A university robotics laboratory builds its own flying vehicles and repairs them in its own workshop. It wants to show the public a fleet that builds a tower from foam bricks. For this it needs a small research quadcopter that picks up a brick, carries it, sets it down accurately and returns for the next, unattended.

The bricks have no fittings. In the tower they touch their neighbours, so only the top face is free. People stand near the tower, so a single failed actuator must not drop a brick. An operator must be able to stop all rotors from the ground by radio.

Cameras on the ceiling measure position. They need three reflective balls on each vehicle, in a triangle of unequal sides. Between flights the vehicle charges on a stand without being plugged in. The laboratory's chargers balance each cell of a three-cell lithium pack, and the stand will be built to suit the vehicle. Staff must be able to change the battery without tools and reach the electronics with hand tools. Use is indoors and dry.

| Item | Target or limit |
|---|---|
| Vehicles a year | 10 |
| Payload | one foam brick, 90 g |
| Brick | 300 long, 120 wide at the ends, 150 in the middle, 100 mm high |
| Full thrust, all rotors | 10.4 N |
| Supply | 11.1 V |
| Power, hovering with a brick | 85 W |
| Hovering time with a brick | 12 min |
| Take-off mass with a brick | 750 g at most |
| Width over the rotors | 600 mm at most |
| Reflective balls | three, 30 mm across |

---

**Lifting a brick within 600 mm**

I budget 530 g for the vehicle and 90 g for the brick: 620 g, or 6.1 N. The full thrust of 10.4 N is then 1.7 times the weight, which leaves enough for control. At full thrust the brick feels 10.4 / 0.62 = 16.8 m/s², so the gripper carries 1.5 N. A hard landing without a brick, at 3 g, gives 16 N.

The width limit and the power decide the propeller. With four 200 mm discs, the ideal hovering power is 27 W. If just under a third of the electrical power becomes useful, that means about 85 W. Propellers of 150 mm would need a third more. Propellers of 250 mm, with 40 mm between neighbours, would make the vehicle about 660 mm wide. I take 200 mm, with the motors 170 mm from the centre: 540 mm over the tips and 40 mm between discs.

Each rotor needs about 0.045 N m at 7,500 rpm, or 35 W at the shaft. The bought 1,000 rpm/V outrunner is rated at 80 W and turns the propeller directly on two 3 x 8 x 4 bearings. It draws 4.5 A from the battery, through a 10 A controller.

Twelve minutes at 85 W take 17 Wh. A 2,100 mAh pack holds 23.3 Wh, so 73% is used.

**Arms that are stiff for their mass**

An arm carries 2.6 N at 170 mm and is clamped out to 58 mm. A plain aluminium strip of the arm's mass would be about 1.2 mm thick. I split the metal into two 0.3 mm skins of 7075 on a 5 mm cedar core, which is about thirty times as stiff. The skin stress at the clamp is 2.6 × 112 / (20 × 0.3 × 5.3) = 9 MPa, and the tip rises about 0.2 mm. Wood crushes under screws, so turned aluminium sleeves pass through the arm and take the clamping force.

Two 0.8 mm plates hold the four arms, with three M2.5 screws each. Above them, two crossed arches of 1.5 mm 5052 guard the electronics. Below, four bent legs carry the battery and the gripper. These bent pieces are 5052 because it takes a 1.5 mm inside radius, where 7075 would crack.

The battery lies under the plates, at 45° to the arms, between the legs. On top it would take the boards' place. It slides out over a 2 mm lip once its strap is open, with 3.6 mm free above it.

**Holding foam from above**

Suction leaks through open foam, and a clamp needs the sides that the neighbours cover. So I use three steel pins that enter the top face at a slant, pointing outward at 120° to each other, so that their side forces cancel.

One actuator for all three would be lighter, but its failure could release the brick. Each pin therefore has its own 9 g servo, with its own fuse and pulse. With one pin out, and the load at the points of the other two, the brick's centre hangs 29 mm off the line between them, and the brick bears on the sole's rim 23 mm beyond that line. The two pins then share 1.5 × 52 / 23 = 3.4 N, or 1.7 N each.

The servo horn holds the pin's tail at 12.5 mm. At its 0.15 N m stall torque it pushes with at least 0.15 / 0.0125 = 12 N. The vehicle's own weight sets a lower limit: 5.2 N over three pins at 63° allows about 2 N each before it lifts off the brick. Hence a thin wire of 1.2 mm with a ground point.

Over its 80° of travel, the horn moves the point from 1.4 mm to 8.8 mm below the sole while the pin flattens from 63° to 37°. In the gripping position horn and pin lie within 2° of one line. A pull along the pin then acts on a lever of only 0.4 mm. The brick's weight also tries to turn the pin about its hole: 1.7 N at the point, 12.4 mm out, loads the servo with 1.7 × 12.4 × 12.5 / 14.1 = 19 N mm, an eighth of its stall torque.

The points reach 59 mm from the centre and stay inside the brick. The brick lies roughly diagonally between the arms, which keeps more of it out of the rotors' wash.

**Charging and being seen**

Three cells in series have four taps, and the vehicle has four motors with a foot under each. A stainless spring loop on each foot is both leg and contact. Two contacts would charge the pack but could not balance it. A small magnet in each loop holds with about 0.5 N. Nylon feet insulate the live loops from the metal arms. The loops end 28 mm above the gripper's sole, so the stand needs contacts raised by more than 30 mm.

Two reflective balls sit on carbon tubes tied between neighbouring motor ends, and the third on a tube above the guard. Their distances are about 284, 177 and 165 mm. The top ball clears the rotor discs by 18 mm sideways. One side ball lies under a disc, some 15 mm below the blades, and the other reaches about 3 mm under the edge of one.

**Boards and wires**

The power board is screwed fast, because it takes the plugs. The flight board carries the gyros and floats on four silicone balls of 0.25 N/mm. With about 16 g on them, this gives 40 Hz, against about 90 to 100 Hz from the hovering rotors. It has its own 3.3 V converter, so a gripper fault does not reset it.

Full thrust draws 19 A through AWG12 wire and a 30 A fuse. Each arm has one keyed plug for power, data bus and charging wire, with a 6.3 A fuse for the power and a 3 A fuse for charging. One five-wire lead serves the gripper. No cable crosses a moving joint.

**Making ten a year**

Ten vehicles do not justify moulds or press tools. Flat and bent pieces are laser-cut. Holes close to a bend are drilled after bending. Feet, towers, cradle, saddle, balls and gripper base are printed in PA12 powder, and the hollow balls empty through their rod holes. Pins are bent wire, and sleeves and collars are turned.

Arms, plates and legs are screwed together first. Then come the power board and its towers, the flight board, motors with feet, controllers and loops. The battery bed and the finished gripper go on from below. The side balls, the guard with the top ball, the battery and the propellers follow. Later, four screws release the guard with the top ball and free the boards.

**The check**

- Ten a year: met by these processes; not costed.
- Payload of 90 g, gripped from the top face only: thrust (1.6 times the weight) and servo torque (19 of 150 N mm) suffice to carry it. Whether about 2 N drives a pin into the foam, the foam's hold and the accuracy of setting down are to be tested.
- One failed actuator: the other two pins carry 1.7 N each; to be tested in foam. For a stopped rotor it is missed: the two rotors beside it give 5.2 N for 6.1 N of weight, and the vehicle falls with its brick. So it flies only behind a net from floor to ceiling, which parts the people from the whole flying space, and they stay 1 m back from it because it gives. Is that enough for the laboratory, or must the vehicle have six rotors, at a cost in width or power? Two more arms with their rotors, about 60 g each, would also bring 675 g to about 795 g, over the limit.
- Full thrust of 10.4 N: within the motor's and controller's ratings; to be tested on a stand.
- Supply of 11.1 V: met, with three cells. Each of their four taps has its loop; landing on the stand's contacts and charging through them at 2 A are to be tested once the stand is built.
- Unattended work: not shown. The flight software is still to be written, and the whole round from brick to tower to stand tried with it.
- Mass: the budget is 620 g. Counting the metal skins and cedar cores, I estimate about 675 g. Either is under 750 g, and at 675 g the thrust is still 1.6 times the weight; to be weighed.
- 85 W: missed, on my estimate. Even 620 g meets it only if the rotors reach the assumed share of useful power, which is to be measured, and 675 g needs about 97 W. The cure is at least 55 g less, still to be found piece by piece; does the laboratory accept 97 W instead?
- 12 minutes: 73% of the pack at 620 g, 83% at 675 g; to be tested.
- Width: met, 540 mm.
- Three balls of 30 mm in an unequal triangle: met. Blades pass over the ball under the disc, so its tracking is to be tested.
- Radio stop: each controller stops its motor when its bus falls silent; to be tested.
- Battery without tools, boards with hand tools: met.

Three weak spots remain. With about 40 g at its tip, an arm resonates near 90 Hz, within the rotors' range. So the cores must grow from 5 to 8 mm, with longer sleeves and screws, which lifts this to about 140 Hz, above the 125 Hz of full thrust. That adds about 13 g, to be saved as well. The propellers must still be balanced and the arms shake-tested. The withdrawn points stand 1.4 mm proud. That limits skidding on foam, but on a hard floor the vehicle needs a mat, so a 10 mm foam mat comes in the box. They can also prick whoever lifts it, so a cap comes too: a round plastic lid, 130 mm across and 20 mm deep inside, with a disc of firm foam, 80 mm across and 12 mm thick, glued in its middle. Staff first pull the battery plug, because their hands come within the propellers' reach. Then they lift the vehicle by two opposite arms, set its sole on the disc and close a hook-and-loop strap under the lid and round those arms. A gripping pin's point, 8.8 mm down and 59 mm from the centre, then stays 3 mm off the lid's floor and 6 mm off its wall. There is no power switch: the battery plug isolates the drives, and the balance plug the charging loops.

The six rotors, the savings of 55 g and 13 g, the thicker cores, the mat and the cap are not in the model that follows. The laboratory's answers on six rotors and on the 97 W hold up its release, and the net must hang before the first flight.

design.py (build123d, millimetres) builds the pieces and their assembly, and ends with product, the parts list, where each made piece names the folder of its shop programs. Its other words: bodies: what moves as one, the first standing still; joins: how the copies of a body hold; joints: a tree, each at 0 in the pose drawn; loops: pins that close a linkage; order: each copy with the way it comes from, and how far; show: about six seconds of the product at work; yearly: how many are made in a year; spec: the ratings, loads, sizes and flows of such a product; drives: what moves each axis; tools: tool points with their payload; balances: it walks, flies, swims or balances; harnesses: wires and cables with their ends, holds and runs, cut to length. Part 1 of 2:

FILE: design.py
"""Brick-laying research quadcopter: cross frame, four rotors, three markers, four charging loops and a three-pin gripper."""

import math

from build123d import *


# Brick
BRICK_L, BRICK_END_W, BRICK_MID_W, BRICK_H = 300, 120, 150, 100
BRICK_TURN = 41

# Arms; heights on the airframe count from the arms' upper face
ARM_TOP = 163
ARM_TURNS = (0, 90, 180, 270)
MOTOR_R = 170
ARM_W, ARM_ROOT, PAD_D, PAD_BLEND = 20, 14, 38, 15
CORE_T, SKIN_T = 5, 0.3
ARM_T = CORE_T + 2 * SKIN_T
CORE_WINDOW, CORE_WINDOW_RS = (18, 12), (26, 71, 93, 115)
ARM_SCREW_RS, ARM_SCREW_Y = (44, 52), 6
CAGE_SCREWS, GUARD_SCREW = [(r, -ARM_SCREW_Y) for r in ARM_SCREW_RS], (ARM_SCREW_RS[1], ARM_SCREW_Y)
ARM_SCREWS = [*CAGE_SCREWS, GUARD_SCREW]
SLEEVE_D, MOTOR_SLEEVE_D, GLUE_PLAY = 4, 5, 0.2  # the screws clamp through these, not through the core
MOTOR_HOLES, MOTOR_SPARE_HOLES, SHAFT_RELIEF = 19, 16, 7  # M3 motor pattern 16 x 19
RIM_HOLE_D, RIM_HOLE_R, RIM_HOLE_TURNS = 3.6, 15.5, (-45, -22.5, 0, 22.5, 45)
LEAD_HOLE_R, LEAD_HOLE = 136, (10, 7)
SKIN_SETBACK = 0.5  # at the lead hole, so that the leads bear on the core and not on a skin's edge
M2_CLEAR, M25_CLEAR, M3_CLEAR = 2.2, 2.7, 3.2
LEAD_IN = 0.3

# Centre plates, guard and battery cage
PLATE_T, PLATE_REACH, PLATE_WINDOW = 0.8, 58, 10
FRAME_T, BEND_R, SLOT_PLAY = 1.5, 1.5, 0.3
SLOT_W, BEND_H, FLANGE_FROM = FRAME_T + SLOT_PLAY, BEND_R + FRAME_T, BEND_R + FRAME_T / 2
CROWN, CROWN_DEPTH, CROWN_R = 36, 5.5, 32
GUARD_ROOT, GUARD_TIP = (39, 62), (47, 57)
GUARD_LOW, GUARD_SLOT_HS = PLATE_T + BEND_H, (CROWN, CROWN - CROWN_DEPTH)
GUARD_WINDOWS = ((47, 12.5, 5.5), (41.5, 20.5, 3.5), (36, 26.5, 2.5))  # radius, height, side
GUARD_EYE_R, GUARD_EYE_H, GUARD_EYE_D = 53, 7, 2.7  # the lowest window is drilled after bending
LEG_ROOT, LEG_IN, LEG_OUT, LEG_END = (37, 56), 29.5, 39.5, -33
LEG_TOP, LEG_KNEES = -ARM_T - PLATE_T - BEND_H, (-26, -15)
LEG_SCREW_R, LEG_SCREW_Y, LEG_FOOT_REACH = (LEG_IN + LEG_OUT) / 2, 7, 12
LEG_SIDES = (-1, 1, -1, 1)  # each leg's foot points away from the battery
LEG_EYE_R, LEG_EYE_H, LEG_EYE_D = 44, -15.5, 3.2  # takes the tie of the arm's harness
CLINCH_D, CLINCH_NUT, STANDOFF_L = 4.2, (6.3, 1.5, 0.9), 4  # self-clinching M2.5: the hole; the nut across, high and its shank

# Boards
BOARD_W, BOARD_T, BOARD_HOLES = 53, 1.6, 45  # M3 on the 45 mm flight-board square
SPACER_H, SPACER_D = 3, 6  # the power board is screwed fast, and takes the plugs' forces
TOWER_D, TOWER_FOOT_D, TOWER_H, TOWER_WINDOW, TOWER_INSERT = 9, 7, 9, (6.4, 1.8), (4, 4)  # heat-set insert M3
DAMPER_H, DAMPER_BALL, DAMPER_WALL = 7, (9, 6), 0.6
DAMPER_NECK, DAMPER_BORE, DAMPER_LIP = 4, 2, (5.5, 1)
POWER_H = PLATE_T + SPACER_H
DAMPER_LOW = POWER_H + BOARD_T + TOWER_H
FLIGHT_H = DAMPER_LOW + DAMPER_H
STACK = [(x * BOARD_HOLES / 2, y * BOARD_HOLES / 2) for x, y in ((1, 1), (-1, 1), (-1, -1), (1, -1))]
ARM_SOCKET_Y, BATTERY_SOCKET_Y, SIDE_SOCKET_Y = 9, -9.3, -7.5  # beside each arm's middle
SOCKET_PEG_R, SOCKET_PEG_D = 22.9, 3  # Micro-Fit 43045
PULSE_NETS = ["PWM1", "PWM2", "PWM3"]  # one for each servo, so that each pin's two positions can be set
LINK_NETS = ["VFLIGHT", "VSENSE", "ISENSE", *PULSE_NETS, "SCL", "SDA", "GND"]
SERVO_NETS = ["GND", "+5V", *PULSE_NETS]
CELL_NETS = ["CELL0", "CELL1", "CELL2", "CELL3"]
MOTOR_AMPS, PHASE_AMPS = 4.5, 5  # at full thrust: 50 W from the battery, and 0.045 N m at 1000 KV

# Motor, from its mounting face
BELL_D, BASE_D, BASE_H, BASE_FLOOR, BASE_THREAD = 28, 24.5, 4.3, 2, 3.5
RING_LOW, RING_TOP, RING_T = 5.1, 13.2, 1
CAP_TOP, CAP_T, SEAT_D, SEAT_H = 16.3, 1.7, 9.8, 20.8
SHAFT_D, SHAFT_TOP, SHAFT_THREAD = 3, 33, 7
STATOR_D, STATOR_LOW, STATOR_H, SLOTS, POLES, AIR_GAP = 22, 6.2, 6, 12, 14, 0.3
TUBE_D, BEARING_D, BEARING_W, BEARING_HS = 10, 8, 4, (1.4, 9)  # bearings 693
CLIP_H, CLIP_T, CLIP_GROOVE = 0.5, 0.6, 2.3  # DIN 6799
COIL_R, TOOTH_W = 8, 1.5
LEAD_H = 2.6
MOTOR_TAPS = [(s * MOTOR_HOLES / 2, 0) for s in (-1, 1)] + [(0, s * MOTOR_SPARE_HOLES / 2) for s in (-1, 1)]

# Propeller, from the motor's mounting face
HUB_D, HUB_BORE, HUB_TOP = 5.2, 3.05, 28.4
POST_D, POST_R = 5, 11
PEG_D, PEG_HOLE, PEG_L = 2.6, 3, 2
HUB_FOOT = (6, 0.7)
BLADE_EDGES = (0.6, 0.3)  # leading and trailing
BLADE_ROOT = (  # radius, leading edge (y, z), trailing edge (y, z), thickness, camber
    (0, (4.5, 24), (-4.5, 24), 2.8, 0),
    (11, (5, 25), (-6, 22.5), 2.4, 0.2),
    (22, (6, 25.6), (-12.5, 20), 1.8, 0.7),
    (32, (7, 26), (-18.5, 18), 1.5, 1.2),
)
BLADE_OUTER = (
    BLADE_ROOT[-1],
    (52, (7, 27.4), (-15, 21.2), 1.3, 1),
    (73, (6.5, 29.4), (-11, 25.2), 1.1, 0.7),
    (94, (6, 31.8), (-7, 29.2), 0.9, 0.4),
)
BLADE_TIP = (
    BLADE_OUTER[-1],
    (98, (4.5, 32), (-5, 30.1), 0.8, 0.25),
    (100, (1.5, 31.7), (-2, 31), 0.7, 0.05),
)
PROP_TURNS = (20, 15, 0, 12)
PROP_NUT_FLANGE, PROP_NUT_H = (6.8, 0.7), 3.6

# Motor controller, along its arm
ESC_IN, ESC_OUT, ESC_W, ESC_T, ESC_CHIP = 68, 126, 15, 1.2, 2.4
SHRINK_T, SHRINK_IN, SHRINK_OUT = 0.3, 71, 117
ESC_H = -ARM_T - SHRINK_T - ESC_CHIP - ESC_T / 2
SHRINK_W, SHRINK_H = ESC_W + 2 * SHRINK_T, ESC_T + 2 * (ESC_CHIP + SHRINK_T)
ESC_TIE_R, CHARGE_WIRE_D = 109, 1.4
CHARGE_WIRE_H = -ARM_T - SHRINK_H - CHARGE_WIRE_D / 2 - 0.1
TIE_W, TIE_T, TIE_HEAD = 2.5, 1, (4.7, 5, 3.6)

# Feet
FOOT_H, FOOT_W, FOOT_EAR_T, FOOT_EAR_W = 5, 18, 1.5, 9
MOTOR_SLEEVE_L, MOTOR_SCREW_FLANGE = ARM_T + FOOT_EAR_T, (6.9, 0.6)  # the sleeves pass through the foot, so that the screws clamp metal only
LOOP_W, LOOP_T, LOOP_FLAT, LOOP_GAP = 12, 0.3, 15, 1
LOOP_END_R, LOOP_END_TURN, LOOP_STRAIGHT, LOOP_SOLE_R = 10, 135, 1, 21
LOOP_SCREW_Y, LOOP_INSERT, LOOP_INSERT_DEPTH, LOOP_KEY_HOLE = 4, (3, 3), 4.2, 3.5  # heat-set inserts M2; the key passes through the sole
MAGNET_D, MAGNET_H = 3, 1

# Markers
MARKER_D, MARKER_WALL = 30, 1
FILM_T, FILM_SEAM, FILM_PETALS, FILM_CROWN = 0.2, 0.4, 6, 2
BALL_D = MARKER_D - 2 * FILM_T
SIDE_ROD_D, SIDE_ROD_L, SIDE_ROD_SHIFT, SIDE_ROD_TURNS = 5, 272, 5, (45, 225)
SIDE_MARKER_SHIFTS = (34, -10)
TOP_ROD_D, TOP_ROD_FROM, TOP_MARKER_R, TOP_ROD_H, TOP_ROD_TURN = 4, -17, 63, 39, -45
ROD_WALL, ROD_PLAY = 0.5, 0.3
SADDLE_FROM, SADDLE_TO, SADDLE_W, SADDLE_LOW, SADDLE_TIE_R = -9, 37, 6, 33.5, 33
SADDLE_D, SADDLE_T, SADDLE_FORK = 26, 1.2, (6, 4)

# Battery bay
ADAPTER_D, ADAPTER_T = 70, FRAME_T
ADAPTER_WINDOW, ADAPTER_LOBE_D = 45, 11
BATTERY, BATTERY_TURN = (102, 35, 22), 45
BED, MAT_T = (ADAPTER_D, BATTERY[1] + 1), 1  # leaves 3.6 over the pack, for its way over the lip and for swelling
PAD, FOAM_T, FOAM_SQUEEZE = (30, 5.5), 3, 0.8
CRADLE_W, CRADLE_H, CRADLE_WALL, CRADLE_END_T, CRADLE_LIP, CRADLE_LEDGE = BATTERY[1] + 2, 7, 1.2, 2, 2, 6
CRADLE_ENDS = (FOAM_SQUEEZE - FOAM_T - BATTERY[0] / 2, BATTERY[0] / 2)
CRADLE_SCREW_Y, CRADLE_EAR_W = 26.5, 5
STRAP_X, STRAP_W, STRAP_T = 41, 10, 1.5  # outside the centre plates, where fingers reach it
CRADLE_FLOOR_FROM = STRAP_X - STRAP_W / 2 - CRADLE_END_T

# Gripper, from its sole; one station lies along +x
GRIP_D, GRIP_RIM_H, GRIP_RIM_T, GRIP_FLOOR, RIB_T = 104, 9, 1.6, 1.2, 1.2
GRIP_TURN, STATIONS = 60, (0, 120, 240)
GRIP_H = ARM_TOP + LEG_END - ADAPTER_T - BRICK_H
SERVO_R, SERVO_H, SERVO_Y = 25, 16, -10
PILLAR_D, PILLAR_BORE, PILLAR_ROOF, PILLAR_TURN, DRIVER_HOLE = 8, 5, 5.5, 30, 4.5
PILLAR_R = SERVO_R / math.cos(math.radians(PILLAR_TURN))
CHEEK, CHEEK_H, SERVO_PLAY, PILOT_D = (5, 7), 25, 0.25, 1.5
BRIDGE_W, BRIDGE_LAP = 2, 2.5
CRANK, HORN_GRIP, HORN_SWEEP = 12.5, 35, 80
PIN_D, PIN_L, PIN_TAIL, PIN_BEND_R, PIN_BEVEL, PIN_LAND = 1.2, 29.5, 8.4, 2.4, 20, 0.1  # released, the points stand 1.4 proud against skidding
EXIT_R, EXIT_H, EXIT_D = 46.5, 0.4, 2.6
GUIDE, GUIDE_SLOT = (13, 5, 5), 1.8
COLLAR_D, COLLAR_L, COLLAR_BORE, COLLAR_PLAY = 5, 3.2, 1.3, 0.1
SHOULDER_D, SHOULDER_L = 4, 1  # the horn runs between shoulder and collar, clear of the pin's bend
SET_SCREW_D, SET_SCREW_L, SET_SCREW_RISE = 1.6, 2, 15  # its key passes over the rim
HUB_BOARD_D, HUB_BOARD_T, HUB_BOARD_H, HUB_SCREW_R, HUB_SCREW_TURN = 33, 1, 4.5, 12.5, -15
HUB_PLUG_R, HUB_PLUG_TURN = 11.5, -75

# Micro servo, from the underside of its ears
SERVO_L, SERVO_W, SERVO_AXIS, SERVO_UP, SERVO_DOWN = 22.8, 12.2, 6.1, 6.8, 15.9
SERVO_EARS, SERVO_EAR_T, SERVO_PITCH = 32.3, 2.5, 27.8
SERVO_BOSS_D, SERVO_BOSS_TOP, SERVO_GEAR_D, SERVO_LEAD_H = 11.6, 10.8, 5.6, -12
SPLINE_D, SPLINE_TOP, SPLINE_TEETH = 4.8, 13.8, 21
HORN_LOW, HORN_TOP, HORN_T, HORN_HUB_D = 11.3, 15, 1.5, 7.2
SERVO_MID = SERVO_L / 2 - SERVO_AXIS
SERVO_SCREW_RS = [SERVO_R + SERVO_MID + s * SERVO_PITCH / 2 for s in (-1, 1)]

LOW = (Align.CENTER, Align.CENTER, Align.MIN)
HIGH = (Align.CENTER, Align.CENTER, Align.MAX)


def polar(radius, turn):
    return radius * math.cos(math.radians(turn)), radius * math.sin(math.radians(turn))


def arm_nets(n):
    return {6: f"ARM{n}", 5: "GND", 3: f"CHARGE{n}", 1: "SCL", 2: "SDA"}


def linkage(lift):
    """The pin's tail and point (radius, height) and its slope, with the horn lifted from the gripping position."""
    tail = Vector(SERVO_R, SERVO_H) + Vector(*polar(CRANK, lift - HORN_GRIP))
    way = (Vector(EXIT_R, EXIT_H) - tail).normalized()
    return tail, tail + way * PIN_L, math.degrees(math.atan2(-way.Y, way.X))


PIN_AT, _, PIN_SLOPE = linkage(0)
LEG_SCREWS = [Vector(LEG_SCREW_R, side * LEG_SCREW_Y).rotate(Axis.Z, turn) for side, turn in zip(LEG_SIDES, ARM_TURNS)]
STANDOFFS = [polar(PILLAR_R, GRIP_TURN + PILLAR_TURN + turn) for turn in STATIONS]
SIDE_ROD_R = polar(MOTOR_R, 45)[0] + (PAD_D + SIDE_ROD_D) / 2
SIDE_TIE_Y = polar(MOTOR_R, 45)[1]
TOP_ROD_L = TOP_MARKER_R + MARKER_D / 2 - TOP_ROD_FROM
LOOP_DROP = LOOP_END_R - polar(LOOP_END_R, LOOP_END_TURN)[0] + polar(LOOP_STRAIGHT, LOOP_END_TURN)[1] + LOOP_SOLE_R + polar(LOOP_SOLE_R, LOOP_END_TURN)[0]
LOOP_SOLE = LOOP_FLAT + polar(LOOP_END_R - LOOP_SOLE_R, LOOP_END_TURN)[1] + polar(LOOP_STRAIGHT, LOOP_END_TURN)[0]


# ---------------------------------------------------------------- airframe

def arm_outline(setback=0):
    with BuildSketch() as outline:
        with Locations((ARM_ROOT, 0)):
            Rectangle(MOTOR_R - ARM_ROOT, ARM_W, align=(Align.MIN, Align.CENTER))
        with Locations((MOTOR_R, 0)):
            Circle(PAD_D / 2)
        fillet(outline.vertices().filter_by_position(Axis.X, MOTOR_R - PAD_D / 2, MOTOR_R - 1), PAD_BLEND)
        chamfer(outline.vertices().group_by(Axis.X)[0], 1)  # lead-in
        with Locations(*ARM_SCREWS):
            Circle((SLEEVE_D + GLUE_PLAY) / 2, mode=Mode.SUBTRACT)
        with Locations((LEAD_HOLE_R, 0)):
            SlotOverall(*[size + 2 * setback for size in LEAD_HOLE], mode=Mode.SUBTRACT)
        with Locations((MOTOR_R, 0)):
            Circle(SHAFT_RELIEF / 2, mode=Mode.SUBTRACT)
            with GridLocations(MOTOR_HOLES, 0, 2, 1):
                Circle((MOTOR_SLEEVE_D + GLUE_PLAY) / 2, mode=Mode.SUBTRACT)
            with Locations(*[polar(RIM_HOLE_R, turn) for turn in RIM_HOLE_TURNS]):
                Circle(RIM_HOLE_D / 2, mode=Mode.SUBTRACT)
    return outline.sketch


def make_arm_core():
    outline = arm_outline()
    with BuildPart() as core:
        extrude(outline, amount=CORE_T)
        with BuildSketch():
            with Locations(*[(r, 0) for r in CORE_WINDOW_RS]):
                RectangleRounded(*CORE_WINDOW, 3)
        extrude(amount=CORE_T, mode=Mode.SUBTRACT)
    return core.part


def make_arm_skin():
    outline = arm_outline(SKIN_SETBACK)
    with BuildPart() as skin:
        extrude(outline, amount=SKIN_T)
    return skin.part


def make_tube(outside, bore, length, edge=0):
    with BuildPart() as tube:
        with BuildSketch():
            Circle(outside / 2)
        extrude(amount=length)
        if edge:
            chamfer(tube.edges().filter_by(GeomType.CIRCLE).sort_by(Axis.Z)[-1], edge)
        Hole(bore / 2)
    return tube.part


def make_crush_sleeve():
    return make_tube(SLEEVE_D, M25_CLEAR, ARM_T, edge=LEAD_IN)


def make_motor_sleeve():
    return make_tube(MOTOR_SLEEVE_D, M3_CLEAR, MOTOR_SLEEVE_L, edge=LEAD_IN)


def centre_plate_outline(with_deck):
    with BuildSketch() as outline:
        for turn in (0, 90):
            RectangleRounded(2 * PLATE_REACH, ARM_W, 2, rotation=turn)
        if with_deck:  # four lugs that carry the boards
            for turn in (45, 135):
                SlotCenterToCenter(BOARD_HOLES * math.sqrt(2), 10, rotation=turn)
        fillet([v for v in outline.vertices() if math.hypot(v.X, v.Y) < LEG_IN], 3 if with_deck else 8)
        with PolarLocations(0, 4):
            with Locations(*ARM_SCREWS):
                Circle(M25_CLEAR / 2, mode=Mode.SUBTRACT)
        if with_deck:
            with Locations(*STACK):
                Circle(M3_CLEAR / 2, mode=Mode.SUBTRACT)
        Circle(PLATE_WINDOW / 2, mode=Mode.SUBTRACT)
    return outline.sketch


def make_upper_plate():
    outline = centre_plate_outline(True)
    with BuildPart() as plate:
        extrude(outline, amount=PLATE_T)
    return plate.part


def make_lower_plate():
    outline = centre_plate_outline(False)
    with BuildPart() as plate:
        extrude(outline, amount=PLATE_T)
    return plate.part


def flange_outline(root, tip, reach=ARM_W / 2):
    """The flat of a flange, which narrows from the radii root at its bend to the radii tip at its edge."""
    with BuildSketch() as outline:
        Polygon((root[0], FLANGE_FROM), (root[1], FLANGE_FROM), (tip[1], reach), (tip[0], reach), align=None)
        fillet(outline.vertices().group_by(Axis.Y)[-1], 2)
    return outline.sketch


def bent_flange(root, tip, screw_rs, screw_y=ARM_SCREW_Y, hole_d=M25_CLEAR, reach=ARM_W / 2):
    """Lies on z = 0 toward +y, and bends up into a web in the XZ plane."""
    flat = flange_outline(root, tip, reach)
    with BuildPart() as flange:
        extrude(flat, amount=FRAME_T)
        with BuildSketch(Plane.YZ.offset(root[0])):
            with Locations((FLANGE_FROM, BEND_H)):
                Circle(BEND_H)
                Circle(BEND_R, mode=Mode.SUBTRACT)
                Rectangle(BEND_H, BEND_H, align=(Align.MAX, Align.MAX), mode=Mode.INTERSECT)
        extrude(amount=root[1] - root[0])
        with Locations(*[(r, screw_y, FRAME_T) for r in screw_rs]):
            Hole(hole_d / 2, FRAME_T)
    return flange.part


def guard_outline(slot_h):
    """The web of an arch over the boards (radius, height). Its halving slot opens at slot_h."""
    inner, outer = GUARD_ROOT
    with BuildSketch() as outline:
        Polygon((0, CROWN), (0, CROWN - CROWN_DEPTH), (inner, CROWN - CROWN_DEPTH), (inner, GUARD_LOW), (outer, GUARD_LOW), (CROWN_R, CROWN), align=None)
        for corner, radius in (((inner, CROWN - CROWN_DEPTH), 18), ((CROWN_R, CROWN), 16)):
            fillet(outline.vertices().sort_by_distance((*corner, 0))[0], radius)
        for radius, height, side in GUARD_WINDOWS:
            with Locations((radius, height)):
                RectangleRounded(side, side, 1, rotation=45, mode=Mode.SUBTRACT)
        mirror(about=Plane.YZ)
        with Locations((0, slot_h)):
            Rectangle(SLOT_W, CROWN_DEPTH + SLOT_PLAY, mode=Mode.SUBTRACT)
    return outline.sketch


def make_guard(slot_h):
    web, foot = Plane.XZ * guard_outline(slot_h), bent_flange(GUARD_ROOT, GUARD_TIP, ARM_SCREW_RS[1:])
    with BuildPart() as guard:
        extrude(web, amount=FRAME_T / 2, both=True)
        with PolarLocations(0, 2):
            with Locations((0, 0, PLATE_T)):
                add(foot)
            with Locations((GUARD_EYE_R, 0, GUARD_EYE_H)):
                Cylinder(GUARD_EYE_D / 2, FRAME_T, rotation=(90, 0, 0), mode=Mode.SUBTRACT)
    return guard.part


def make_guard_x():
    return make_guard(GUARD_SLOT_HS[0])


def make_guard_y():
    return make_guard(GUARD_SLOT_HS[1])


def leg_outline():
    """The web of a leg of the battery cage (radius, height)."""
    inner, outer = LEG_ROOT
    with BuildSketch() as outline:
        Polygon((inner, LEG_TOP), (inner, LEG_KNEES[1]), (LEG_IN, LEG_KNEES[0]), (LEG_IN, LEG_END + BEND_H), (LEG_OUT, LEG_END + BEND_H), (outer, LEG_TOP), align=None)
        for corner, radius in (((inner, LEG_KNEES[1]), 6), ((LEG_IN, LEG_KNEES[0]), 4)):
            fillet(outline.vertices().sort_by_distance((*corner, 0))[0], radius)
        with Locations((LEG_EYE_R, LEG_EYE_H)):
            Circle(LEG_EYE_D / 2, mode=Mode.SUBTRACT)
    return outline.sketch


def make_leg(side=LEG_SIDES[0]):
    """Its foot points along side times y, and takes a clinch nut."""
    web, flange = Plane.XZ * leg_outline(), bent_flange(LEG_ROOT, LEG_ROOT, ARM_SCREW_RS)
    span = (LEG_IN - LEG_SCREW_R, LEG_OUT - LEG_SCREW_R)
    foot = bent_flange(span, span, [0], LEG_SCREW_Y, CLINCH_D, LEG_FOOT_REACH)
    with BuildPart() as leg:
        extrude(web, amount=FRAME_T / 2, both=True)
        with Locations(Location((0, 0, LEG_TOP + BEND_H), (180, 0, 0))):
            add(flange)
        with Locations(Location((LEG_SCREW_R, 0, LEG_END), (0, 0, 90 - 90 * side))):
            add(foot)
    return leg.part


def make_cranked_leg():
    return make_leg(LEG_SIDES[1])


def make_square_board(hole_d=M3_CLEAR):
    with BuildPart() as board:
        with BuildSketch():
            RectangleRounded(BOARD_W, BOARD_W, (BOARD_W - BOARD_HOLES) / 2)
            with Locations(*STACK):
                Circle(hole_d / 2, mode=Mode.SUBTRACT)
        extrude(amount=BOARD_T)
    return board.part


def make_power_board():
    blank = make_square_board()
    with BuildPart() as board:
        add(blank)
        with PolarLocations(SOCKET_PEG_R, len(ARM_TURNS)):  # pegs of the arms' sockets
            with Locations((0, ARM_SOCKET_Y)):
                Hole(SOCKET_PEG_D / 2)
    return board.part


def make_flight_board():
    return make_square_board(DAMPER_NECK)


def make_damper_tower():
    """The nut of a corner of the power board; a damper is buttoned into its roof."""
    with BuildPart() as tower:
        Cylinder(TOWER_D / 2, TOWER_H, align=LOW)
        chamfer(tower.edges().sort_by(Axis.Z)[0], (TOWER_D - TOWER_FOOT_D) / 2)
        Box(TOWER_D - 1, TOWER_D + 1, TOWER_H, align=LOW, mode=Mode.INTERSECT)  # flats to hold it by
        with Locations((0, 0, TOWER_H - BOARD_T)):
            Box(TOWER_D, *TOWER_WINDOW, align=HIGH, mode=Mode.SUBTRACT)
            Cylinder(TOWER_INSERT[0] / 2, TOWER_H, align=HIGH, mode=Mode.SUBTRACT)
        with Locations((0, 0, TOWER_H)):
            CounterSinkHole(DAMPER_NECK / 2, DAMPER_NECK / 2 + LEAD_IN, BOARD_T, 90)
    return tower.part


# ---------------------------------------------------------------- bought: propellers

def blade_section(radius, lead, trail, thickness, camber):
    lead, trail = Vector(*lead), Vector(*trail)
    along = (lead - trail).normalized()
    up, middle = Vector(-along.Y, along.X), (lead + trail) / 2
    front, back = BLADE_EDGES[radius < 0] / 2, BLADE_EDGES[radius > 0] / 2
    with BuildSketch(Plane.YZ.offset(radius)) as section:
        with BuildLine():
            ThreePointArc(lead + up * front, middle + up * (camber + thickness / 2), trail + up * back)
            ThreePointArc(trail + up * back, trail - along * back, trail - up * back)
            ThreePointArc(trail - up * back, middle + up * (camber - thickness / 2), lead - up * front)
            ThreePointArc(lead - up * front, lead + along * front, lead + up * front)
        make_face()
    return section.sketch.face()


def make_propeller_ccw():
    def opposite(rows):
        return [(-r, (-trail[0], trail[1]), (-lead[0], lead[1]), t, camber) for r, lead, trail, t, camber in reversed(rows)]

    spans = (opposite(BLADE_ROOT[1:]) + list(BLADE_ROOT), BLADE_OUTER, BLADE_TIP, opposite(BLADE_OUTER), opposite(BLADE_TIP))
    sections = [[blade_section(*row) for row in rows] for rows in spans]
    post_top = (BLADE_ROOT[1][1][1] + BLADE_ROOT[1][2][1]) / 2 + 0.3
    with BuildPart() as propeller:
        for span in sections:
            loft(span)
        with BuildSketch(Plane.XY.offset(SEAT_H)):
            Circle(HUB_D / 2)
        extrude(amount=HUB_TOP - SEAT_H)
        with Locations((0, 0, SEAT_H)):
            Cylinder(HUB_FOOT[0] / 2, HUB_FOOT[1], align=LOW)
        with Locations((POST_R, 0, CAP_TOP), (-POST_R, 0, CAP_TOP)):  # drive posts, pegged into the bell
            Cylinder(POST_D / 2, post_top - CAP_TOP, align=LOW)
            Cylinder(PEG_D / 2, PEG_L, align=HIGH)
        chamfer(propeller.edges().group_by(Axis.Z)[0], 0.4)
        with Locations((0, 0, HUB_TOP)):
            Hole(HUB_BORE / 2)
    return propeller.part


def make_propeller_cw():
    other_hand = make_propeller_ccw()
    with BuildPart() as propeller:
        mirror(other_hand, about=Plane.XZ)
    return propeller.part


# ---------------------------------------------------------------- feet

def make_foot():
    with BuildPart() as foot:
        with BuildSketch():
            SlotCenterToCenter(MOTOR_HOLES, FOOT_EAR_W)
        extrude(amount=-FOOT_EAR_T)
        with BuildSketch():
            RectangleRounded(LOOP_W, FOOT_W, 2)
        extrude(amount=-FOOT_H)
        with GridLocations(MOTOR_HOLES, 0, 2, 1):
            CounterSinkHole((MOTOR_SLEEVE_D + GLUE_PLAY) / 2, (MOTOR_SLEEVE_D + GLUE_PLAY) / 2 + LEAD_IN, FOOT_EAR_T, 90)
            with Locations((0, 0, -FOOT_EAR_T)):  # room for the screws' flanges
                Cylinder(MOTOR_SCREW_FLANGE[0] / 2 + 0.4, FOOT_H, align=HIGH, mode=Mode.SUBTRACT)
        with Locations((0, 0, -FOOT_H)):  # blind, so that the floor keeps the live screws from the arm's skin
            with GridLocations(0, 2 * LOOP_SCREW_Y, 1, 2):
                Cylinder(LOOP_INSERT[0] / 2, LOOP_INSERT_DEPTH, align=LOW, mode=Mode.SUBTRACT)
    return foot.part


def make_contact_loop():
    """A strip rolled to an oval, springy leg and charging contact in one. The origin lies on its inside, between its two ends."""
    with BuildPart() as loop:
        with BuildSketch(Plane.YZ):
            for grow, mode in ((LOOP_T, Mode.ADD), (0, Mode.SUBTRACT)):
                with BuildLine():
                    top = Line((0, grow), (LOOP_FLAT, grow))
                    end = JernArc(top @ 1, top % 1, LOOP_END_R + grow, -LOOP_END_TURN)
                    slant = Line(end @ 1, end @ 1 + (end % 1) * LOOP_STRAIGHT)
                    sole = JernArc(slant @ 1, slant % 1, LOOP_SOLE_R + grow, LOOP_END_TURN - 180)
                    Line(sole @ 1, (0, (sole @ 1).Y))
                    mirror(about=Plane.YZ)
                make_face(mode=mode)
            Rectangle(LOOP_GAP, 4 * LOOP_T, mode=Mode.SUBTRACT)
        extrude(amount=LOOP_W / 2, both=True)
        with GridLocations(0, 2 * LOOP_SCREW_Y, 1, 2):
            Cylinder(M2_CLEAR / 2, 4 * LOOP_T, mode=Mode.SUBTRACT)
            with Locations((0, 0, -LOOP_DROP)):
                Cylinder(LOOP_KEY_HOLE / 2, 4 * LOOP_T, mode=Mode.SUBTRACT)
    return loop.part


# ---------------------------------------------------------------- markers

def make_marker(rod_d):
    with BuildPart() as marker:
        with BuildSketch(Plane.XZ):
            Circle(BALL_D / 2)
            Circle(BALL_D / 2 - MARKER_WALL, mode=Mode.SUBTRACT)
            with GridLocations(0, BALL_D - 5, 1, 2):  # a glue collar inside each pole
                Rectangle(rod_d + ROD_PLAY + 2 * MARKER_WALL, 3.6)
            with Locations(((rod_d + ROD_PLAY) / 2, 0)):
                Rectangle(MARKER_D, MARKER_D + 2, align=(Align.MIN, Align.CENTER), mode=Mode.INTERSECT)
        revolve(axis=Axis.Z)
    return marker.part


def make_side_marker():
    return make_marker(SIDE_ROD_D)


def make_top_marker():
    return make_marker(TOP_ROD_D)


def make_marker_film():
    """A rosette of reflective film, its petals laid down over one half of a ball."""
    with BuildPart() as film:
        with BuildSketch(Plane.XZ):
            Circle(MARKER_D / 2)
            Circle(BALL_D / 2, mode=Mode.SUBTRACT)
            with Locations(((SIDE_ROD_D + ROD_PLAY) / 2, FILM_SEAM / 2)):
                Rectangle(MARKER_D, MARKER_D, align=(Align.MIN, Align.MIN), mode=Mode.INTERSECT)
        revolve(axis=Axis.Z)
        with PolarLocations(MARKER_D / 2, FILM_PETALS):
            Box(MARKER_D, FILM_SEAM, MARKER_D / 2 - FILM_CROWN, align=LOW, mode=Mode.SUBTRACT)
    return film.part


def make_side_rod():
    return make_tube(SIDE_ROD_D, SIDE_ROD_D - 2 * ROD_WALL, SIDE_ROD_L)


def make_top_rod():
    return make_tube(TOP_ROD_D, TOP_ROD_D - 2 * ROD_WALL, TOP_ROD_L)


def make_rod_saddle():
    """Bonded over the crossing of the guards, with a fork on each of their four branches; the rod's axis is x."""
    slot = FRAME_T + GLUE_PLAY
    with BuildPart() as saddle:
        with BuildSketch():
            with Locations(((SADDLE_FROM + SADDLE_TO) / 2, 0)):
                Rectangle(SADDLE_TO - SADDLE_FROM, SADDLE_W)
        extrude(amount=SADDLE_LOW - TOP_ROD_H)
        chamfer(saddle.edges().group_by(Axis.Z)[0].filter_by(Axis.Y), 1.5)
        with BuildSketch(Plane.XY.offset(CROWN - TOP_ROD_H)):
            Circle(SADDLE_D / 2)
            RectangleRounded(TIE_HEAD[0] + 1, SADDLE_W + 2 * TIE_HEAD[1], 1, mode=Mode.SUBTRACT)  # lets the tie through
        extrude(amount=SADDLE_T)
        with Locations((0, 0, CROWN - TOP_ROD_H)):
            with PolarLocations((SADDLE_D - SADDLE_FORK[0] - 1) / 2, 4, TOP_ROD_TURN):
                Box(SADDLE_FORK[0], slot + 2 * SADDLE_T, SADDLE_FORK[1], align=HIGH)
            for turn in (TOP_ROD_TURN, -TOP_ROD_TURN):
                Box(SADDLE_D, slot, CROWN_DEPTH, rotation=(0, 0, turn), align=HIGH, mode=Mode.SUBTRACT)
        chamfer(saddle.edges().group_by(Axis.Z)[0], LEAD_IN)
        Cylinder(TOP_ROD_D / 2, 4 * SADDLE_TO, rotation=(0, 90, 0), mode=Mode.SUBTRACT)
    return saddle.part


# ---------------------------------------------------------------- battery bay

def make_adapter_plate():
    with BuildPart() as plate:
        with BuildSketch() as outline:
            Circle(ADAPTER_D / 2)
            with Locations(*LEG_SCREWS):
                Circle(ADAPTER_LOBE_D / 2)
            fillet([v for v in outline.vertices() if abs(math.hypot(v.X, v.Y) - ADAPTER_D / 2) < 0.01 and abs(v.Y) > 0.01], 1.5)
            with Locations(*LEG_SCREWS):
                Circle(M25_CLEAR / 2, mode=Mode.SUBTRACT)
            with Locations(*STANDOFFS):
                Circle(CLINCH_D / 2, mode=Mode.SUBTRACT)
            with PolarLocations(CRADLE_SCREW_Y, 2, BATTERY_TURN + 90):
                Circle(M2_CLEAR / 2, mode=Mode.SUBTRACT)
            Circle(ADAPTER_WINDOW / 2, mode=Mode.SUBTRACT)
        extrude(amount=ADAPTER_T)
    return plate.part


def make_battery_cradle():
    """Its x lies along the pack: a stop at one end, a lip at the other, and rails that keep the pouch from the legs."""
    stop, lip = CRADLE_ENDS
    width = CRADLE_W + 2 * CRADLE_WALL
    with BuildPart() as cradle:
        with BuildSketch():
            with Locations(((stop + lip) / 2, 0)):
                RectangleRounded(lip - stop + 2 * CRADLE_END_T, width, CRADLE_END_T)
            SlotCenterToCenter(2 * CRADLE_SCREW_Y, CRADLE_EAR_W, rotation=90)
            with Locations((STRAP_X, 0)):  # ribs that keep the strap in its place
                with GridLocations(STRAP_W + CRADLE_WALL + 1, 0, 2, 1):
                    Rectangle(CRADLE_WALL, width + 2 * STRAP_T)
            with GridLocations(0, 2 * CRADLE_SCREW_Y, 1, 2):
                Circle(PILOT_D / 2, mode=Mode.SUBTRACT)
        extrude(amount=CRADLE_H)
        with Locations(((stop + lip) / 2, 0, MAT_T)):
            Box(lip - stop, CRADLE_W, CRADLE_H, align=LOW, mode=Mode.SUBTRACT)
        with Locations(((stop + CRADLE_LEDGE + CRADLE_FLOOR_FROM) / 2, 0)):
            Box(CRADLE_FLOOR_FROM - stop - CRADLE_LEDGE, CRADLE_W, MAT_T, align=LOW, mode=Mode.SUBTRACT)
        with Locations((lip, 0, MAT_T + CRADLE_LIP)):  # the pack comes in over the lip, and drops behind it
            Box(4 * CRADLE_END_T, CRADLE_W, CRADLE_H, align=LOW, mode=Mode.SUBTRACT)
        chamfer(cradle.edges().filter_by(Axis.Y).filter_by_position(Axis.Z, MAT_T + 0.1, CRADLE_H - 0.1), LEAD_IN)
    return cradle.part


def make_battery_pad():
    """Cushions the cradle's stop, and presses the pack against the lip."""
    with BuildPart() as pad:
        with BuildSketch():
            RectangleRounded(*PAD, 1)
        extrude(amount=FOAM_T)
    return pad.part


def make_battery_mat():
    """Grips the battery, and keeps it off the adapter plate."""
    with BuildPart() as mat:
        with BuildSketch():
            RectangleRounded(*BED, 2)
        extrude(amount=MAT_T)
    return mat.part


# ---------------------------------------------------------------- gripper

def guide_taper():
    """The room in which a pin swings about its exit."""
    with BuildSketch(Plane.XZ) as taper:
        rays = [Vector(*polar(2 * GUIDE[0], 180 - linkage(lift)[2])) for lift in (HORN_SWEEP, 0)]
        with Locations((EXIT_R, EXIT_H)):
            Polygon((0, 0), *rays, align=None)
        offset(amount=GUIDE_SLOT / 2)
    return taper.sketch


def gripper_station():
    """What stands on the sole for one pin: guide, servo cradle with its bridge, pillar and ribs."""
    taper = guide_taper()
    with BuildPart() as station:
        with Locations((GRIP_D / 2 - GRIP_RIM_T / 2 - GUIDE[0] / 2, 0)):
            Box(*GUIDE, align=LOW)
        with Locations((SERVO_R + SERVO_MID, SERVO_Y - CHEEK[1] / 2)):
            Box(SERVO_L + 2 * SERVO_PLAY, 2 * RIB_T, SERVO_H - SERVO_W / 2 - SERVO_PLAY, align=LOW)
            with GridLocations(SERVO_L + 2 * SERVO_PLAY + CHEEK[0], 0, 2, 1):
                Box(*CHEEK, CHEEK_H, align=LOW)
        chamfer(station.edges().group_by(Axis.Z)[-1].filter_by(Axis.Y), 0.8)
        with BuildSketch(Plane.XY.offset(CHEEK_H)):  # the bridge from cheek to cheek; the servo's floor slides under it
            with Locations((SERVO_R + SERVO_MID, SERVO_Y - CHEEK[1])):
                Rectangle(SERVO_L + 2 * (SERVO_PLAY + BRIDGE_W), SERVO_DOWN - CHEEK[1] + 1, align=(Align.CENTER, Align.MAX))
                Rectangle(SERVO_L + 2 * SERVO_PLAY, SERVO_DOWN - CHEEK[1] - BRIDGE_LAP, align=(Align.CENTER, Align.MAX), mode=Mode.SUBTRACT)
        extrude(amount=SERVO_H + SERVO_W / 2 + SERVO_PLAY - CHEEK_H)
        with BuildSketch(Plane.XZ.offset(-SERVO_Y)):
            with Locations(*[(r, SERVO_H) for r in SERVO_SCREW_RS]):
                Circle(PILOT_D / 2)
        extrude(amount=CHEEK[1], mode=Mode.SUBTRACT)
        with PolarLocations(PILLAR_R, 1, PILLAR_TURN):
            Cylinder(PILLAR_D / 2, GRIP_H, align=LOW)
            Box(GRIP_D / 2 - GRIP_RIM_T / 2 - PILLAR_R, RIB_T, GRIP_RIM_H - 1, align=(Align.MIN, Align.CENTER, Align.MIN))
        with BuildSketch(Plane.XZ):  # lets the horn's screw and its driver through the pillar
            with Locations((SERVO_R, SERVO_H)):
                Circle(DRIVER_HOLE / 2)
        extrude(amount=-GRIP_D / 2, mode=Mode.SUBTRACT)
    with BuildPart() as passage:
        extrude(taper, amount=GUIDE_SLOT / 2, both=True)
        with Locations((EXIT_R + 0.4, 0)):
            Cylinder(EXIT_D / 2, 2 * GRIP_FLOOR)
    return station.part, passage.part


def make_gripper_base():
    station, passage = gripper_station()
    with BuildPart() as base:
        with BuildSketch():
            Circle(GRIP_D / 2)
        extrude(amount=GRIP_RIM_H)
        chamfer(base.edges().filter_by(GeomType.CIRCLE), 0.5)
        with BuildSketch(Plane.XY.offset(GRIP_FLOOR)):
            Circle(GRIP_D / 2 - GRIP_RIM_T)
        extrude(amount=GRIP_RIM_H, mode=Mode.SUBTRACT)
        with PolarLocations(0, len(STATIONS)):
            add(station)
            add(passage, mode=Mode.SUBTRACT)
        with PolarLocations(PILLAR_R, len(STATIONS), PILLAR_TURN):  # the fixing screws go up inside the pillars
            Cylinder(PILLAR_BORE / 2, GRIP_H - PILLAR_ROOF, align=LOW, mode=Mode.SUBTRACT)
            Cylinder(M25_CLEAR / 2, GRIP_H, align=LOW, mode=Mode.SUBTRACT)
            with Locations((0, 0, GRIP_H)):  # the adapter's standoffs are their pilots
                CounterSinkHole((CLINCH_D + SLOT_PLAY) / 2, (CLINCH_D + SLOT_PLAY) / 2 + LEAD_IN, STANDOFF_L - ADAPTER_T + SLOT_PLAY, 90)
        with PolarLocations(HUB_SCREW_R, len(STATIONS), HUB_SCREW_TURN):  # bosses of the board
            Cylinder(2.5, HUB_BOARD_H, align=LOW)
            Cylinder(PILOT_D / 2, HUB_BOARD_H, align=LOW, mode=Mode.SUBTRACT)
    return base.part


def make_pin():
    """The shank runs along z to the point, the tail along y."""
    with BuildPart() as pin:
        with BuildLine():
            FilletPolyline((0, 0, PIN_L), (0, 0, 0), (0, PIN_TAIL, 0), radius=PIN_BEND_R)
        with BuildSketch(Plane.XY.offset(PIN_L)):
            Circle(PIN_D / 2)
        sweep()
        split(bisect_by=Plane((0, PIN_LAND - PIN_D / 2, PIN_L), z_dir=(0, *polar(1, PIN_BEVEL))), keep=Keep.BOTTOM)  # needle point
    return pin.part


def make_pin_collar():
    blank = make_tube(COLLAR_D, COLLAR_BORE, COLLAR_L, edge=LEAD_IN)
    with BuildPart() as collar:
        add(blank)
        with Locations((0, 0, COLLAR_L / 2)):  # tapped M1.6 right across
            Cylinder(SET_SCREW_D / 2, 2 * COLLAR_D, rotation=(0, 90, 0), mode=Mode.SUBTRACT)
    return collar.part


def make_pin_shoulder():
    return make_tube(SHOULDER_D, COLLAR_BORE, SHOULDER_L, edge=LEAD_IN)


def make_gripper_board():
    with BuildPart() as board:
        with BuildSketch():
            Circle(HUB_BOARD_D / 2)
            with PolarLocations(HUB_SCREW_R, len(STATIONS), HUB_SCREW_TURN):
                Circle(M2_CLEAR / 2, mode=Mode.SUBTRACT)
        extrude(amount=HUB_BOARD_T)
    return board.part


# ---------------------------------------------------------------- bought: outrunner motor, leads toward -x

def make_motor_base():
    tube_top = BEARING_HS[1] + BEARING_W
    with BuildPart() as base:
        Cone(BASE_D / 2, BELL_D / 2 - 0.2, BASE_H, align=LOW)
        with Locations((0, 0, BASE_FLOOR)):
            Cylinder(BASE_D / 2, BASE_H, align=LOW, mode=Mode.SUBTRACT)
            Box(15, 2 * BELL_D, 1.6, align=LOW, mode=Mode.SUBTRACT)  # cooling windows
        Cylinder(TUBE_D / 2, tube_top, align=LOW)
        with Locations(*MOTOR_TAPS):
            Cylinder(2.4, BASE_THREAD, align=LOW)
            Cylinder(1.5, BASE_THREAD, align=LOW, mode=Mode.SUBTRACT)
        with PolarLocations(8.8, 4, 45):
            Cylinder(2.4, BASE_FLOOR, align=LOW, mode=Mode.SUBTRACT)
        with Locations((-BASE_D / 2 - 0.5, 0, LEAD_H)):  # grommet of the leads
            Box(BELL_D - BASE_D - 1, 7, 3)
        Cylinder(BEARING_D / 2 - 0.7, tube_top, align=LOW, mode=Mode.SUBTRACT)
        Cylinder(BEARING_D / 2, BEARING_HS[0] + BEARING_W, align=LOW, mode=Mode.SUBTRACT)
        with Locations((0, 0, BEARING_HS[1])):
            Cylinder(BEARING_D / 2, BEARING_W, align=LOW, mode=Mode.SUBTRACT)
    return base.part


def make_motor_stator():
    with BuildPart() as stator:
        with BuildSketch(Plane.XY.offset(STATOR_LOW)):
            Circle(STATOR_D / 2)
            Circle(STATOR_D / 2 - 0.8, mode=Mode.SUBTRACT)
            with PolarLocations(STATOR_D / 2, SLOTS, 180 / SLOTS):
                Rectangle(3, 1.2, mode=Mode.SUBTRACT)
            with PolarLocations(COIL_R, SLOTS):
                Rectangle(5, TOOTH_W)
            Circle(TUBE_D / 2 + 1)
            Circle(TUBE_D / 2, mode=Mode.SUBTRACT)
        extrude(amount=STATOR_H)
    return stator.part


def make_motor_windings():
    with BuildPart() as windings:
        with Locations((0, 0, STATOR_LOW + STATOR_H / 2)):
            with PolarLocations(COIL_R, SLOTS):
                Box(3.4, TOOTH_W + 1.7, STATOR_H + 2.4)
                Box(3.4, TOOTH_W, STATOR_H, mode=Mode.SUBTRACT)
        with BuildSketch(Plane.XY.offset(STATOR_LOW - 1)):  # links from coil to coil
            Circle(COIL_R)
            Circle(COIL_R - 1, mode=Mode.SUBTRACT)
        extrude(amount=-0.7)
    return windings.part


def make_motor_cap():
    with BuildPart() as cap:
        with BuildSketch(Plane.XZ):
            Polygon(
                (SHAFT_D / 2, BEARING_HS[1] + BEARING_W), (2.1, BEARING_HS[1] + BEARING_W), (2.1, CAP_TOP - CAP_T), (BELL_D / 2 - 1.2, CAP_TOP - CAP_T),
                (BELL_D / 2 - 1.2, RING_TOP), (BELL_D / 2, RING_TOP), (BELL_D / 2, CAP_TOP - 1.2), (BELL_D / 2 - 1, CAP_TOP), (SEAT_D / 2, CAP_TOP),
                (SEAT_D / 2, SEAT_H - 0.4), (SEAT_D / 2 - 0.4, SEAT_H), (SHAFT_D / 2, SEAT_H), align=None)
        revolve(axis=Axis.Z)
        with Locations((0, 0, CAP_TOP)):
            with PolarLocations(POST_R, 2):
                Hole(PEG_HOLE / 2)
            with Locations(*[polar(9, turn) for turn in (60, 120, 240, 300)]):  # vents
                Hole(2.75)
    return cap.part


def make_motor_magnets():
    with BuildPart() as magnets:
        with BuildSketch(Plane.XY.offset(RING_LOW)):
            Circle(BELL_D / 2 - RING_T)
            Circle(STATOR_D / 2 + AIR_GAP, mode=Mode.SUBTRACT)
        extrude(amount=STATOR_LOW + STATOR_H + 0.5 - RING_LOW)
        with BuildSketch(Plane.XY.offset(STATOR_LOW - 0.5)):  # gaps between the poles, above their retaining ring
            with PolarLocations(STATOR_D / 2 + 1, POLES):
                Rectangle(4, 1.2)
        extrude(amount=2 * STATOR_H, mode=Mode.SUBTRACT)
    return magnets.part


def make_motor_shaft():
    with BuildPart() as shaft:
        Cylinder(SHAFT_D / 2, SHAFT_TOP, align=LOW)
        chamfer(shaft.edges().sort_by(Axis.Z)[-1], 0.4)
        Cylinder(SHAFT_D, 0.4, mode=Mode.SUBTRACT)
        with BuildSketch(Plane.XY.offset(CLIP_H)):
            Circle(SHAFT_D)
            Circle(CLIP_GROOVE / 2, mode=Mode.SUBTRACT)
        extrude(amount=CLIP_T, mode=Mode.SUBTRACT)
    return shaft.part


def make_motor_clip():
    with BuildPart() as clip:
        with BuildSketch():
            Circle(3)
            Circle(CLIP_GROOVE / 2, mode=Mode.SUBTRACT)
            Polygon((0, 0), (4, -4), (4, 4), align=None, mode=Mode.SUBTRACT)
        extrude(amount=CLIP_T)
    return clip.part


# ---------------------------------------------------------------- bought: motor controller, about its board's middle plane

def make_controller_board():
    with BuildPart() as board:
        with Locations(((ESC_IN + ESC_OUT) / 2, 0)):
            Box(ESC_OUT - ESC_IN, ESC_W, ESC_T)
        with Locations((SHRINK_OUT - 13, 0, ESC_T / 2)):  # three half bridges
            with GridLocations(9, 6.4, 3, 2):
                Box(6.5, 5, ESC_CHIP, align=LOW)
        with Locations((SHRINK_IN + 9, 0, ESC_T / 2)):  # regulator
            Box(6.5, 6, ESC_CHIP, align=LOW)
        with Locations((SHRINK_IN + 18, 0, -ESC_T / 2)):  # microcontroller
            Box(7, 7, 1.2, align=HIGH)
        with Locations((SHRINK_IN + 6, 0, -ESC_T / 2), (ESC_TIE_R, 0, -ESC_T / 2)):  # resonator and filter
            Box(4, 8, ESC_CHIP, align=HIGH)
    return board.part


def make_controller_capacitor():
    with BuildPart() as capacitor:
        with Locations((SHRINK_OUT + 4, 0, -ESC_T / 2)):
            Box(4.3, 7.3, 3.6, align=HIGH)
        chamfer(capacitor.edges().group_by(Axis.Z)[0], 0.3)
    return capacitor.part


def make_controller_sleeve():
    with BuildPart() as sleeve:
        with BuildSketch(Plane.YZ.offset(SHRINK_IN)):
            RectangleRounded(SHRINK_W, SHRINK_H, 2)
            offset(amount=-SHRINK_T, mode=Mode.SUBTRACT)
        extrude(amount=SHRINK_OUT - SHRINK_IN)
    return sleeve.part


# ---------------------------------------------------------------- bought: micro servo, its longer end toward +x

def make_servo_case():
    with BuildPart() as case:
        with BuildSketch(Plane.XY.offset(-SERVO_DOWN)):
            with Locations((SERVO_MID, 0)):
                RectangleRounded(SERVO_L, SERVO_W, 0.6)
        extrude(amount=SERVO_DOWN + SERVO_UP)
        with BuildSketch(Plane.XY.offset(3.6), Plane.XY.offset(-10.2)):  # seams of lid and floor
            with Locations((SERVO_MID, 0)):
                Rectangle(SERVO_L + 1, SERVO_W + 1)
                Rectangle(SERVO_L - 0.5, SERVO_W - 0.5, mode=Mode.SUBTRACT)
        extrude(amount=0.25, mode=Mode.SUBTRACT)
        with BuildSketch():
            with Locations((SERVO_MID, 0)):
                RectangleRounded(SERVO_EARS, SERVO_W, 1)
                with GridLocations(SERVO_PITCH, 0, 2, 1):
                    Circle(1, mode=Mode.SUBTRACT)
        extrude(amount=SERVO_EAR_T)
        with BuildSketch(Plane.XY.offset(SERVO_UP)):
            Circle(SERVO_BOSS_D / 2)
            with Locations((SERVO_BOSS_D / 2 + 0.8, 0)):
                Circle(SERVO_GEAR_D / 2)
        extrude(amount=SERVO_BOSS_TOP - SERVO_UP)
        with Locations((0, 0, SERVO_BOSS_TOP)):
            Hole(SPLINE_D / 2 + 0.05, SERVO_BOSS_TOP - SERVO_UP)
    return case.part


def spline_outline():
    with BuildSketch() as outline:
        Polygon(*[polar(SPLINE_D / 2 - 0.25 * (k % 2), k * 180 / SPLINE_TEETH) for k in range(2 * SPLINE_TEETH)], align=None)
    return outline.sketch


def make_servo_output():
    teeth = Pos(0, 0, HORN_LOW) * spline_outline()
    with BuildPart() as output:
        with Locations((0, 0, SERVO_UP)):
            Cylinder(SPLINE_D / 2, HORN_LOW - SERVO_UP, align=LOW)
        extrude(teeth, amount=SPLINE_TOP - HORN_LOW)
        with Locations((0, 0, SPLINE_TOP)):
            Hole(1, 5)
    return output.part


def make_servo_horn():
    teeth = Pos(0, 0, HORN_LOW) * spline_outline()
    with BuildPart() as horn:
        with Locations((0, 0, HORN_LOW)):
            Cylinder(HORN_HUB_D / 2, HORN_TOP - HORN_LOW, align=LOW)
        with BuildSketch(Plane.XY.offset(HORN_TOP)):
            Polygon((0, -2.8), (CRANK, -2), (CRANK, 2), (0, 2.8), align=None)
            with Locations((CRANK, 0)):
                Circle(2)
            with Locations(*[(CRANK - 3 * k, 0) for k in range(3)]):
                Circle(PIN_D / 2 + 0.05, mode=Mode.SUBTRACT)
        extrude(amount=-HORN_T)
        extrude(teeth, amount=SPLINE_TOP - HORN_LOW, mode=Mode.SUBTRACT)
        with Locations((0, 0, HORN_TOP)):
            Hole(M2_CLEAR / 2)
    return horn.part


# ---------------------------------------------------------------- bought: battery, dampers, ties, fasteners, brick

def make_battery():
    with BuildPart() as battery:
        Box(*BATTERY, align=LOW)
        fillet(battery.edges(), 2.5)
    return battery.part

def make_battery_strap():
    """Round the pack and the cradle."""
    top, rail = MAT_T + BATTERY[2], CRADLE_W / 2 + CRADLE_WALL
    half = [(rail, 0), (rail, CRADLE_H), (BATTERY[1] / 2, top)]
    with BuildPart() as strap:
        with BuildSketch(Plane.YZ) as section:
            Polygon(*half, *[(-y, z) for y, z in reversed(half)], align=None)
            fillet(section.vertices().group_by(Axis.Y)[-1], 3)
            inside = section.face()
            offset(amount=STRAP_T)
            add(inside, mode=Mode.SUBTRACT)
            with Locations((0, top + 1.5 * STRAP_T)):  # the lapped end
                Rectangle(28, STRAP_T)
        extrude(amount=STRAP_W / 2, both=True)
    return strap.part


def make_damper():
    """A hollow ball with a neck between two lips at each end; the origin is its middle."""
    (across, high), (lip_d, lip_t) = DAMPER_BALL, DAMPER_LIP
    with BuildPart() as damper:
        with BuildSketch(Plane.XZ):
            SlotOverall(across, high)
            Rectangle(lip_d, DAMPER_H)
            Rectangle(DAMPER_NECK, DAMPER_H + 2 * BOARD_T)
            with GridLocations(0, DAMPER_H + 2 * BOARD_T + lip_t, 1, 2):
                Rectangle(lip_d, lip_t)
            SlotOverall(across - 2 * DAMPER_WALL, high - 2 * DAMPER_WALL, mode=Mode.SUBTRACT)
            with Locations((DAMPER_BORE / 2, 0)):
                Rectangle(across, 3 * DAMPER_H, align=(Align.MIN, Align.CENTER), mode=Mode.INTERSECT)
        revolve(axis=Axis.Z)
        ends = damper.edges().filter_by(GeomType.CIRCLE).group_by(Axis.Z)
        chamfer([ends[k].sort_by(SortBy.RADIUS)[-1] for k in (0, -1)], 2 * LEAD_IN)
    return damper.part


def make_tie(corners, head):
    """A cable tie about x, drawn tight over corners (y, z, inner radius); head is (y, z, turn) on its outside."""
    with BuildPart() as tie:
        with BuildSketch(Plane.YZ) as strap:
            Polygon(*[corner[:2] for corner in corners], align=None)
            for y, z, radius in corners:
                if radius:
                    fillet(strap.vertices().sort_by_distance((y, z, 0))[0], radius)
            inside = strap.face()
            offset(amount=TIE_T)
            add(inside, mode=Mode.SUBTRACT)
        extrude(amount=TIE_W / 2, both=True)
        with Locations(Location((0, *head[:2]), (head[2], 0, 0))):
            Box(*TIE_HEAD, align=LOW)
            with Locations((0, 0, TIE_HEAD[2])):  # the cut tail
                Box(TIE_W, TIE_T, 0.6, align=LOW)
    return tie.part


def make_controller_tie():
    low = -ARM_T - SHRINK_H
    half = [(0.6, low - CHARGE_WIRE_D - 0.2, 0), (SHRINK_W / 2 - 0.5, low, 2), (ARM_W / 2, -ARM_T, 0), (ARM_W / 2, 0, 0)]
    return make_tie(half + [(-y, z, radius) for y, z, radius in reversed(half)], (-ARM_W / 2 - 0.1, -ARM_T, 90))


def make_rod_tie():
    """About the rod's axis, through a hole in the motor pad's rim."""
    inner, r = RIM_HOLE_R + 1.1 - (PAD_D + SIDE_ROD_D) / 2, SIDE_ROD_D / 2
    return make_tie([(inner, -ARM_T / 2, 0), (r, -ARM_T / 2, r), (r, ARM_T / 2, r), (inner, ARM_T / 2, 0)], (r + 0.1, 0, -90))


def make_saddle_tie(low):
    """About the top rod's axis, down to the height low."""
    w, r = SADDLE_W / 2, TOP_ROD_D / 2
    return make_tie([(-w, low - TOP_ROD_H, 0), (w, low - TOP_ROD_H, 0), (w, 0, 0), (0, r * w / math.sqrt(w * w - r * r), r), (-w, 0, 0)], (w + 0.1, -2, -90))


def make_screw(d, length, head_d, head_h, dome, socket=0, point=0, flange=None):
    """A screw with a hexagon socket, or else a cross recess."""
    with BuildPart() as screw:
        Cylinder(head_d / 2, head_h, align=LOW)
        fillet(screw.edges().sort_by(Axis.Z)[-1], dome)
        if flange:
            Cylinder(flange[0] / 2, flange[1], align=LOW)
        tip = point or 0.12 * d
        Cylinder(d / 2, length - tip, align=HIGH)
        with Locations((0, 0, -length)):
            Cone(0.2 if point else d / 2 - tip, d / 2, tip, align=LOW)
        with BuildSketch(Plane.XY.offset(head_h)):
            if socket:
                RegularPolygon(socket / 2, 6, major_radius=False)
            else:
                Rectangle(d, d / 4)
                Rectangle(d / 4, d)
        extrude(amount=-0.6 * head_h, mode=Mode.SUBTRACT)
    return screw.part


def make_nut(d, flats, height, collar=0):
    with BuildPart() as nut:
        Cylinder(flats / math.sqrt(3) + 0.01, height, align=LOW)
        chamfer(nut.edges().filter_by(GeomType.CIRCLE), 0.06 * flats)
        with BuildSketch():
            RegularPolygon(flats / 2, 6, major_radius=False)
        extrude(amount=height, mode=Mode.INTERSECT)
        if collar:
            with Locations((0, 0, height)):
                Cone(0.47 * flats, 0.4 * flats, collar, align=LOW)
        Hole(d / 2)
    return nut.part


def make_propeller_nut():
    hexagon = make_nut(SHAFT_D, 5.5, PROP_NUT_H)
    with BuildPart() as nut:
        add(hexagon)
        Cylinder(PROP_NUT_FLANGE[0] / 2, PROP_NUT_FLANGE[1], align=LOW)
        Hole(SHAFT_D / 2)
    return nut.part


def make_clinch_nut():
    across, high, shank = CLINCH_NUT
    with BuildPart() as nut:
        Cylinder(across / 2, high, align=LOW)
        Cylinder(CLINCH_D / 2, shank, align=HIGH)
        Hole(2.5 / 2)
    return nut.part


def make_insert(d, outside, length):
    with BuildPart() as insert:
        Cylinder(outside / 2, length, align=HIGH)
        Hole(d / 2)
    return insert.part


def make_set_screw():
    with BuildPart() as screw:
        Cylinder(SET_SCREW_D / 2, SET_SCREW_L, align=HIGH)
        chamfer(screw.edges().sort_by(Axis.Z)[0], 0.12 * SET_SCREW_D)
        with BuildSketch():
            RegularPolygon(0.35, 6, major_radius=False)
        extrude(amount=-0.8, mode=Mode.SUBTRACT)
    return screw.part


def make_magnet():
    with BuildPart() as magnet:
        Cylinder(MAGNET_D / 2, MAGNET_H, align=LOW)
        chamfer(magnet.edges().filter_by(GeomType.CIRCLE), 0.15)
    return magnet.part


def make_brick():
    """The load, with the three slits that the pins have torn in it."""
    with BuildPart() as slit:
        with BuildSketch(Plane.XZ):
            Polygon((EXIT_R, EXIT_H), *[linkage(HORN_SWEEP * k / 6)[1] for k in range(6, -1, -1)], align=None)
            offset(amount=PIN_D / 2)
        extrude(amount=PIN_D / 2, both=True)
    with BuildPart() as brick:
        with BuildSketch() as plan:
            half = [(BRICK_L / 2, -BRICK_END_W / 2), (BRICK_L / 2, BRICK_END_W / 2), (0, BRICK_MID_W / 2)]
            Polygon(*half, *[(-x, -y) for x, y in half], align=None)
            fillet(plan.vertices().filter_by_position(Axis.X, -1, 1), BRICK_L / 2)
        extrude(amount=-BRICK_H)
        with PolarLocations(0, len(STATIONS), GRIP_TURN - BRICK_TURN):
            add(slit.part, mode=Mode.SUBTRACT)
    return brick.part


# ---------------------------------------------------------------- places

CENTRE = Pos(0, 0, ARM_TOP)
FLIP = Rot(180, 0, 0)
ARMS = [CENTRE * Rot(0, 0, turn) for turn in ARM_TURNS]
MOTORS = [arm * Pos(MOTOR_R, 0, 0) for arm in ARMS]
ROTORS = [motor * Rot(0, 0, spin - turn) for motor, spin, turn in zip(MOTORS, PROP_TURNS, ARM_TURNS)]
FEET = [motor * Pos(0, 0, -ARM_T) for motor in MOTORS]
LOOPS = [foot * Pos(0, 0, -FOOT_H - LOOP_T) for foot in FEET]
SIDE_RODS = [CENTRE * Rot(0, 0, turn) * Pos(SIDE_ROD_R, 0, -ARM_T / 2) for turn in SIDE_ROD_TURNS]
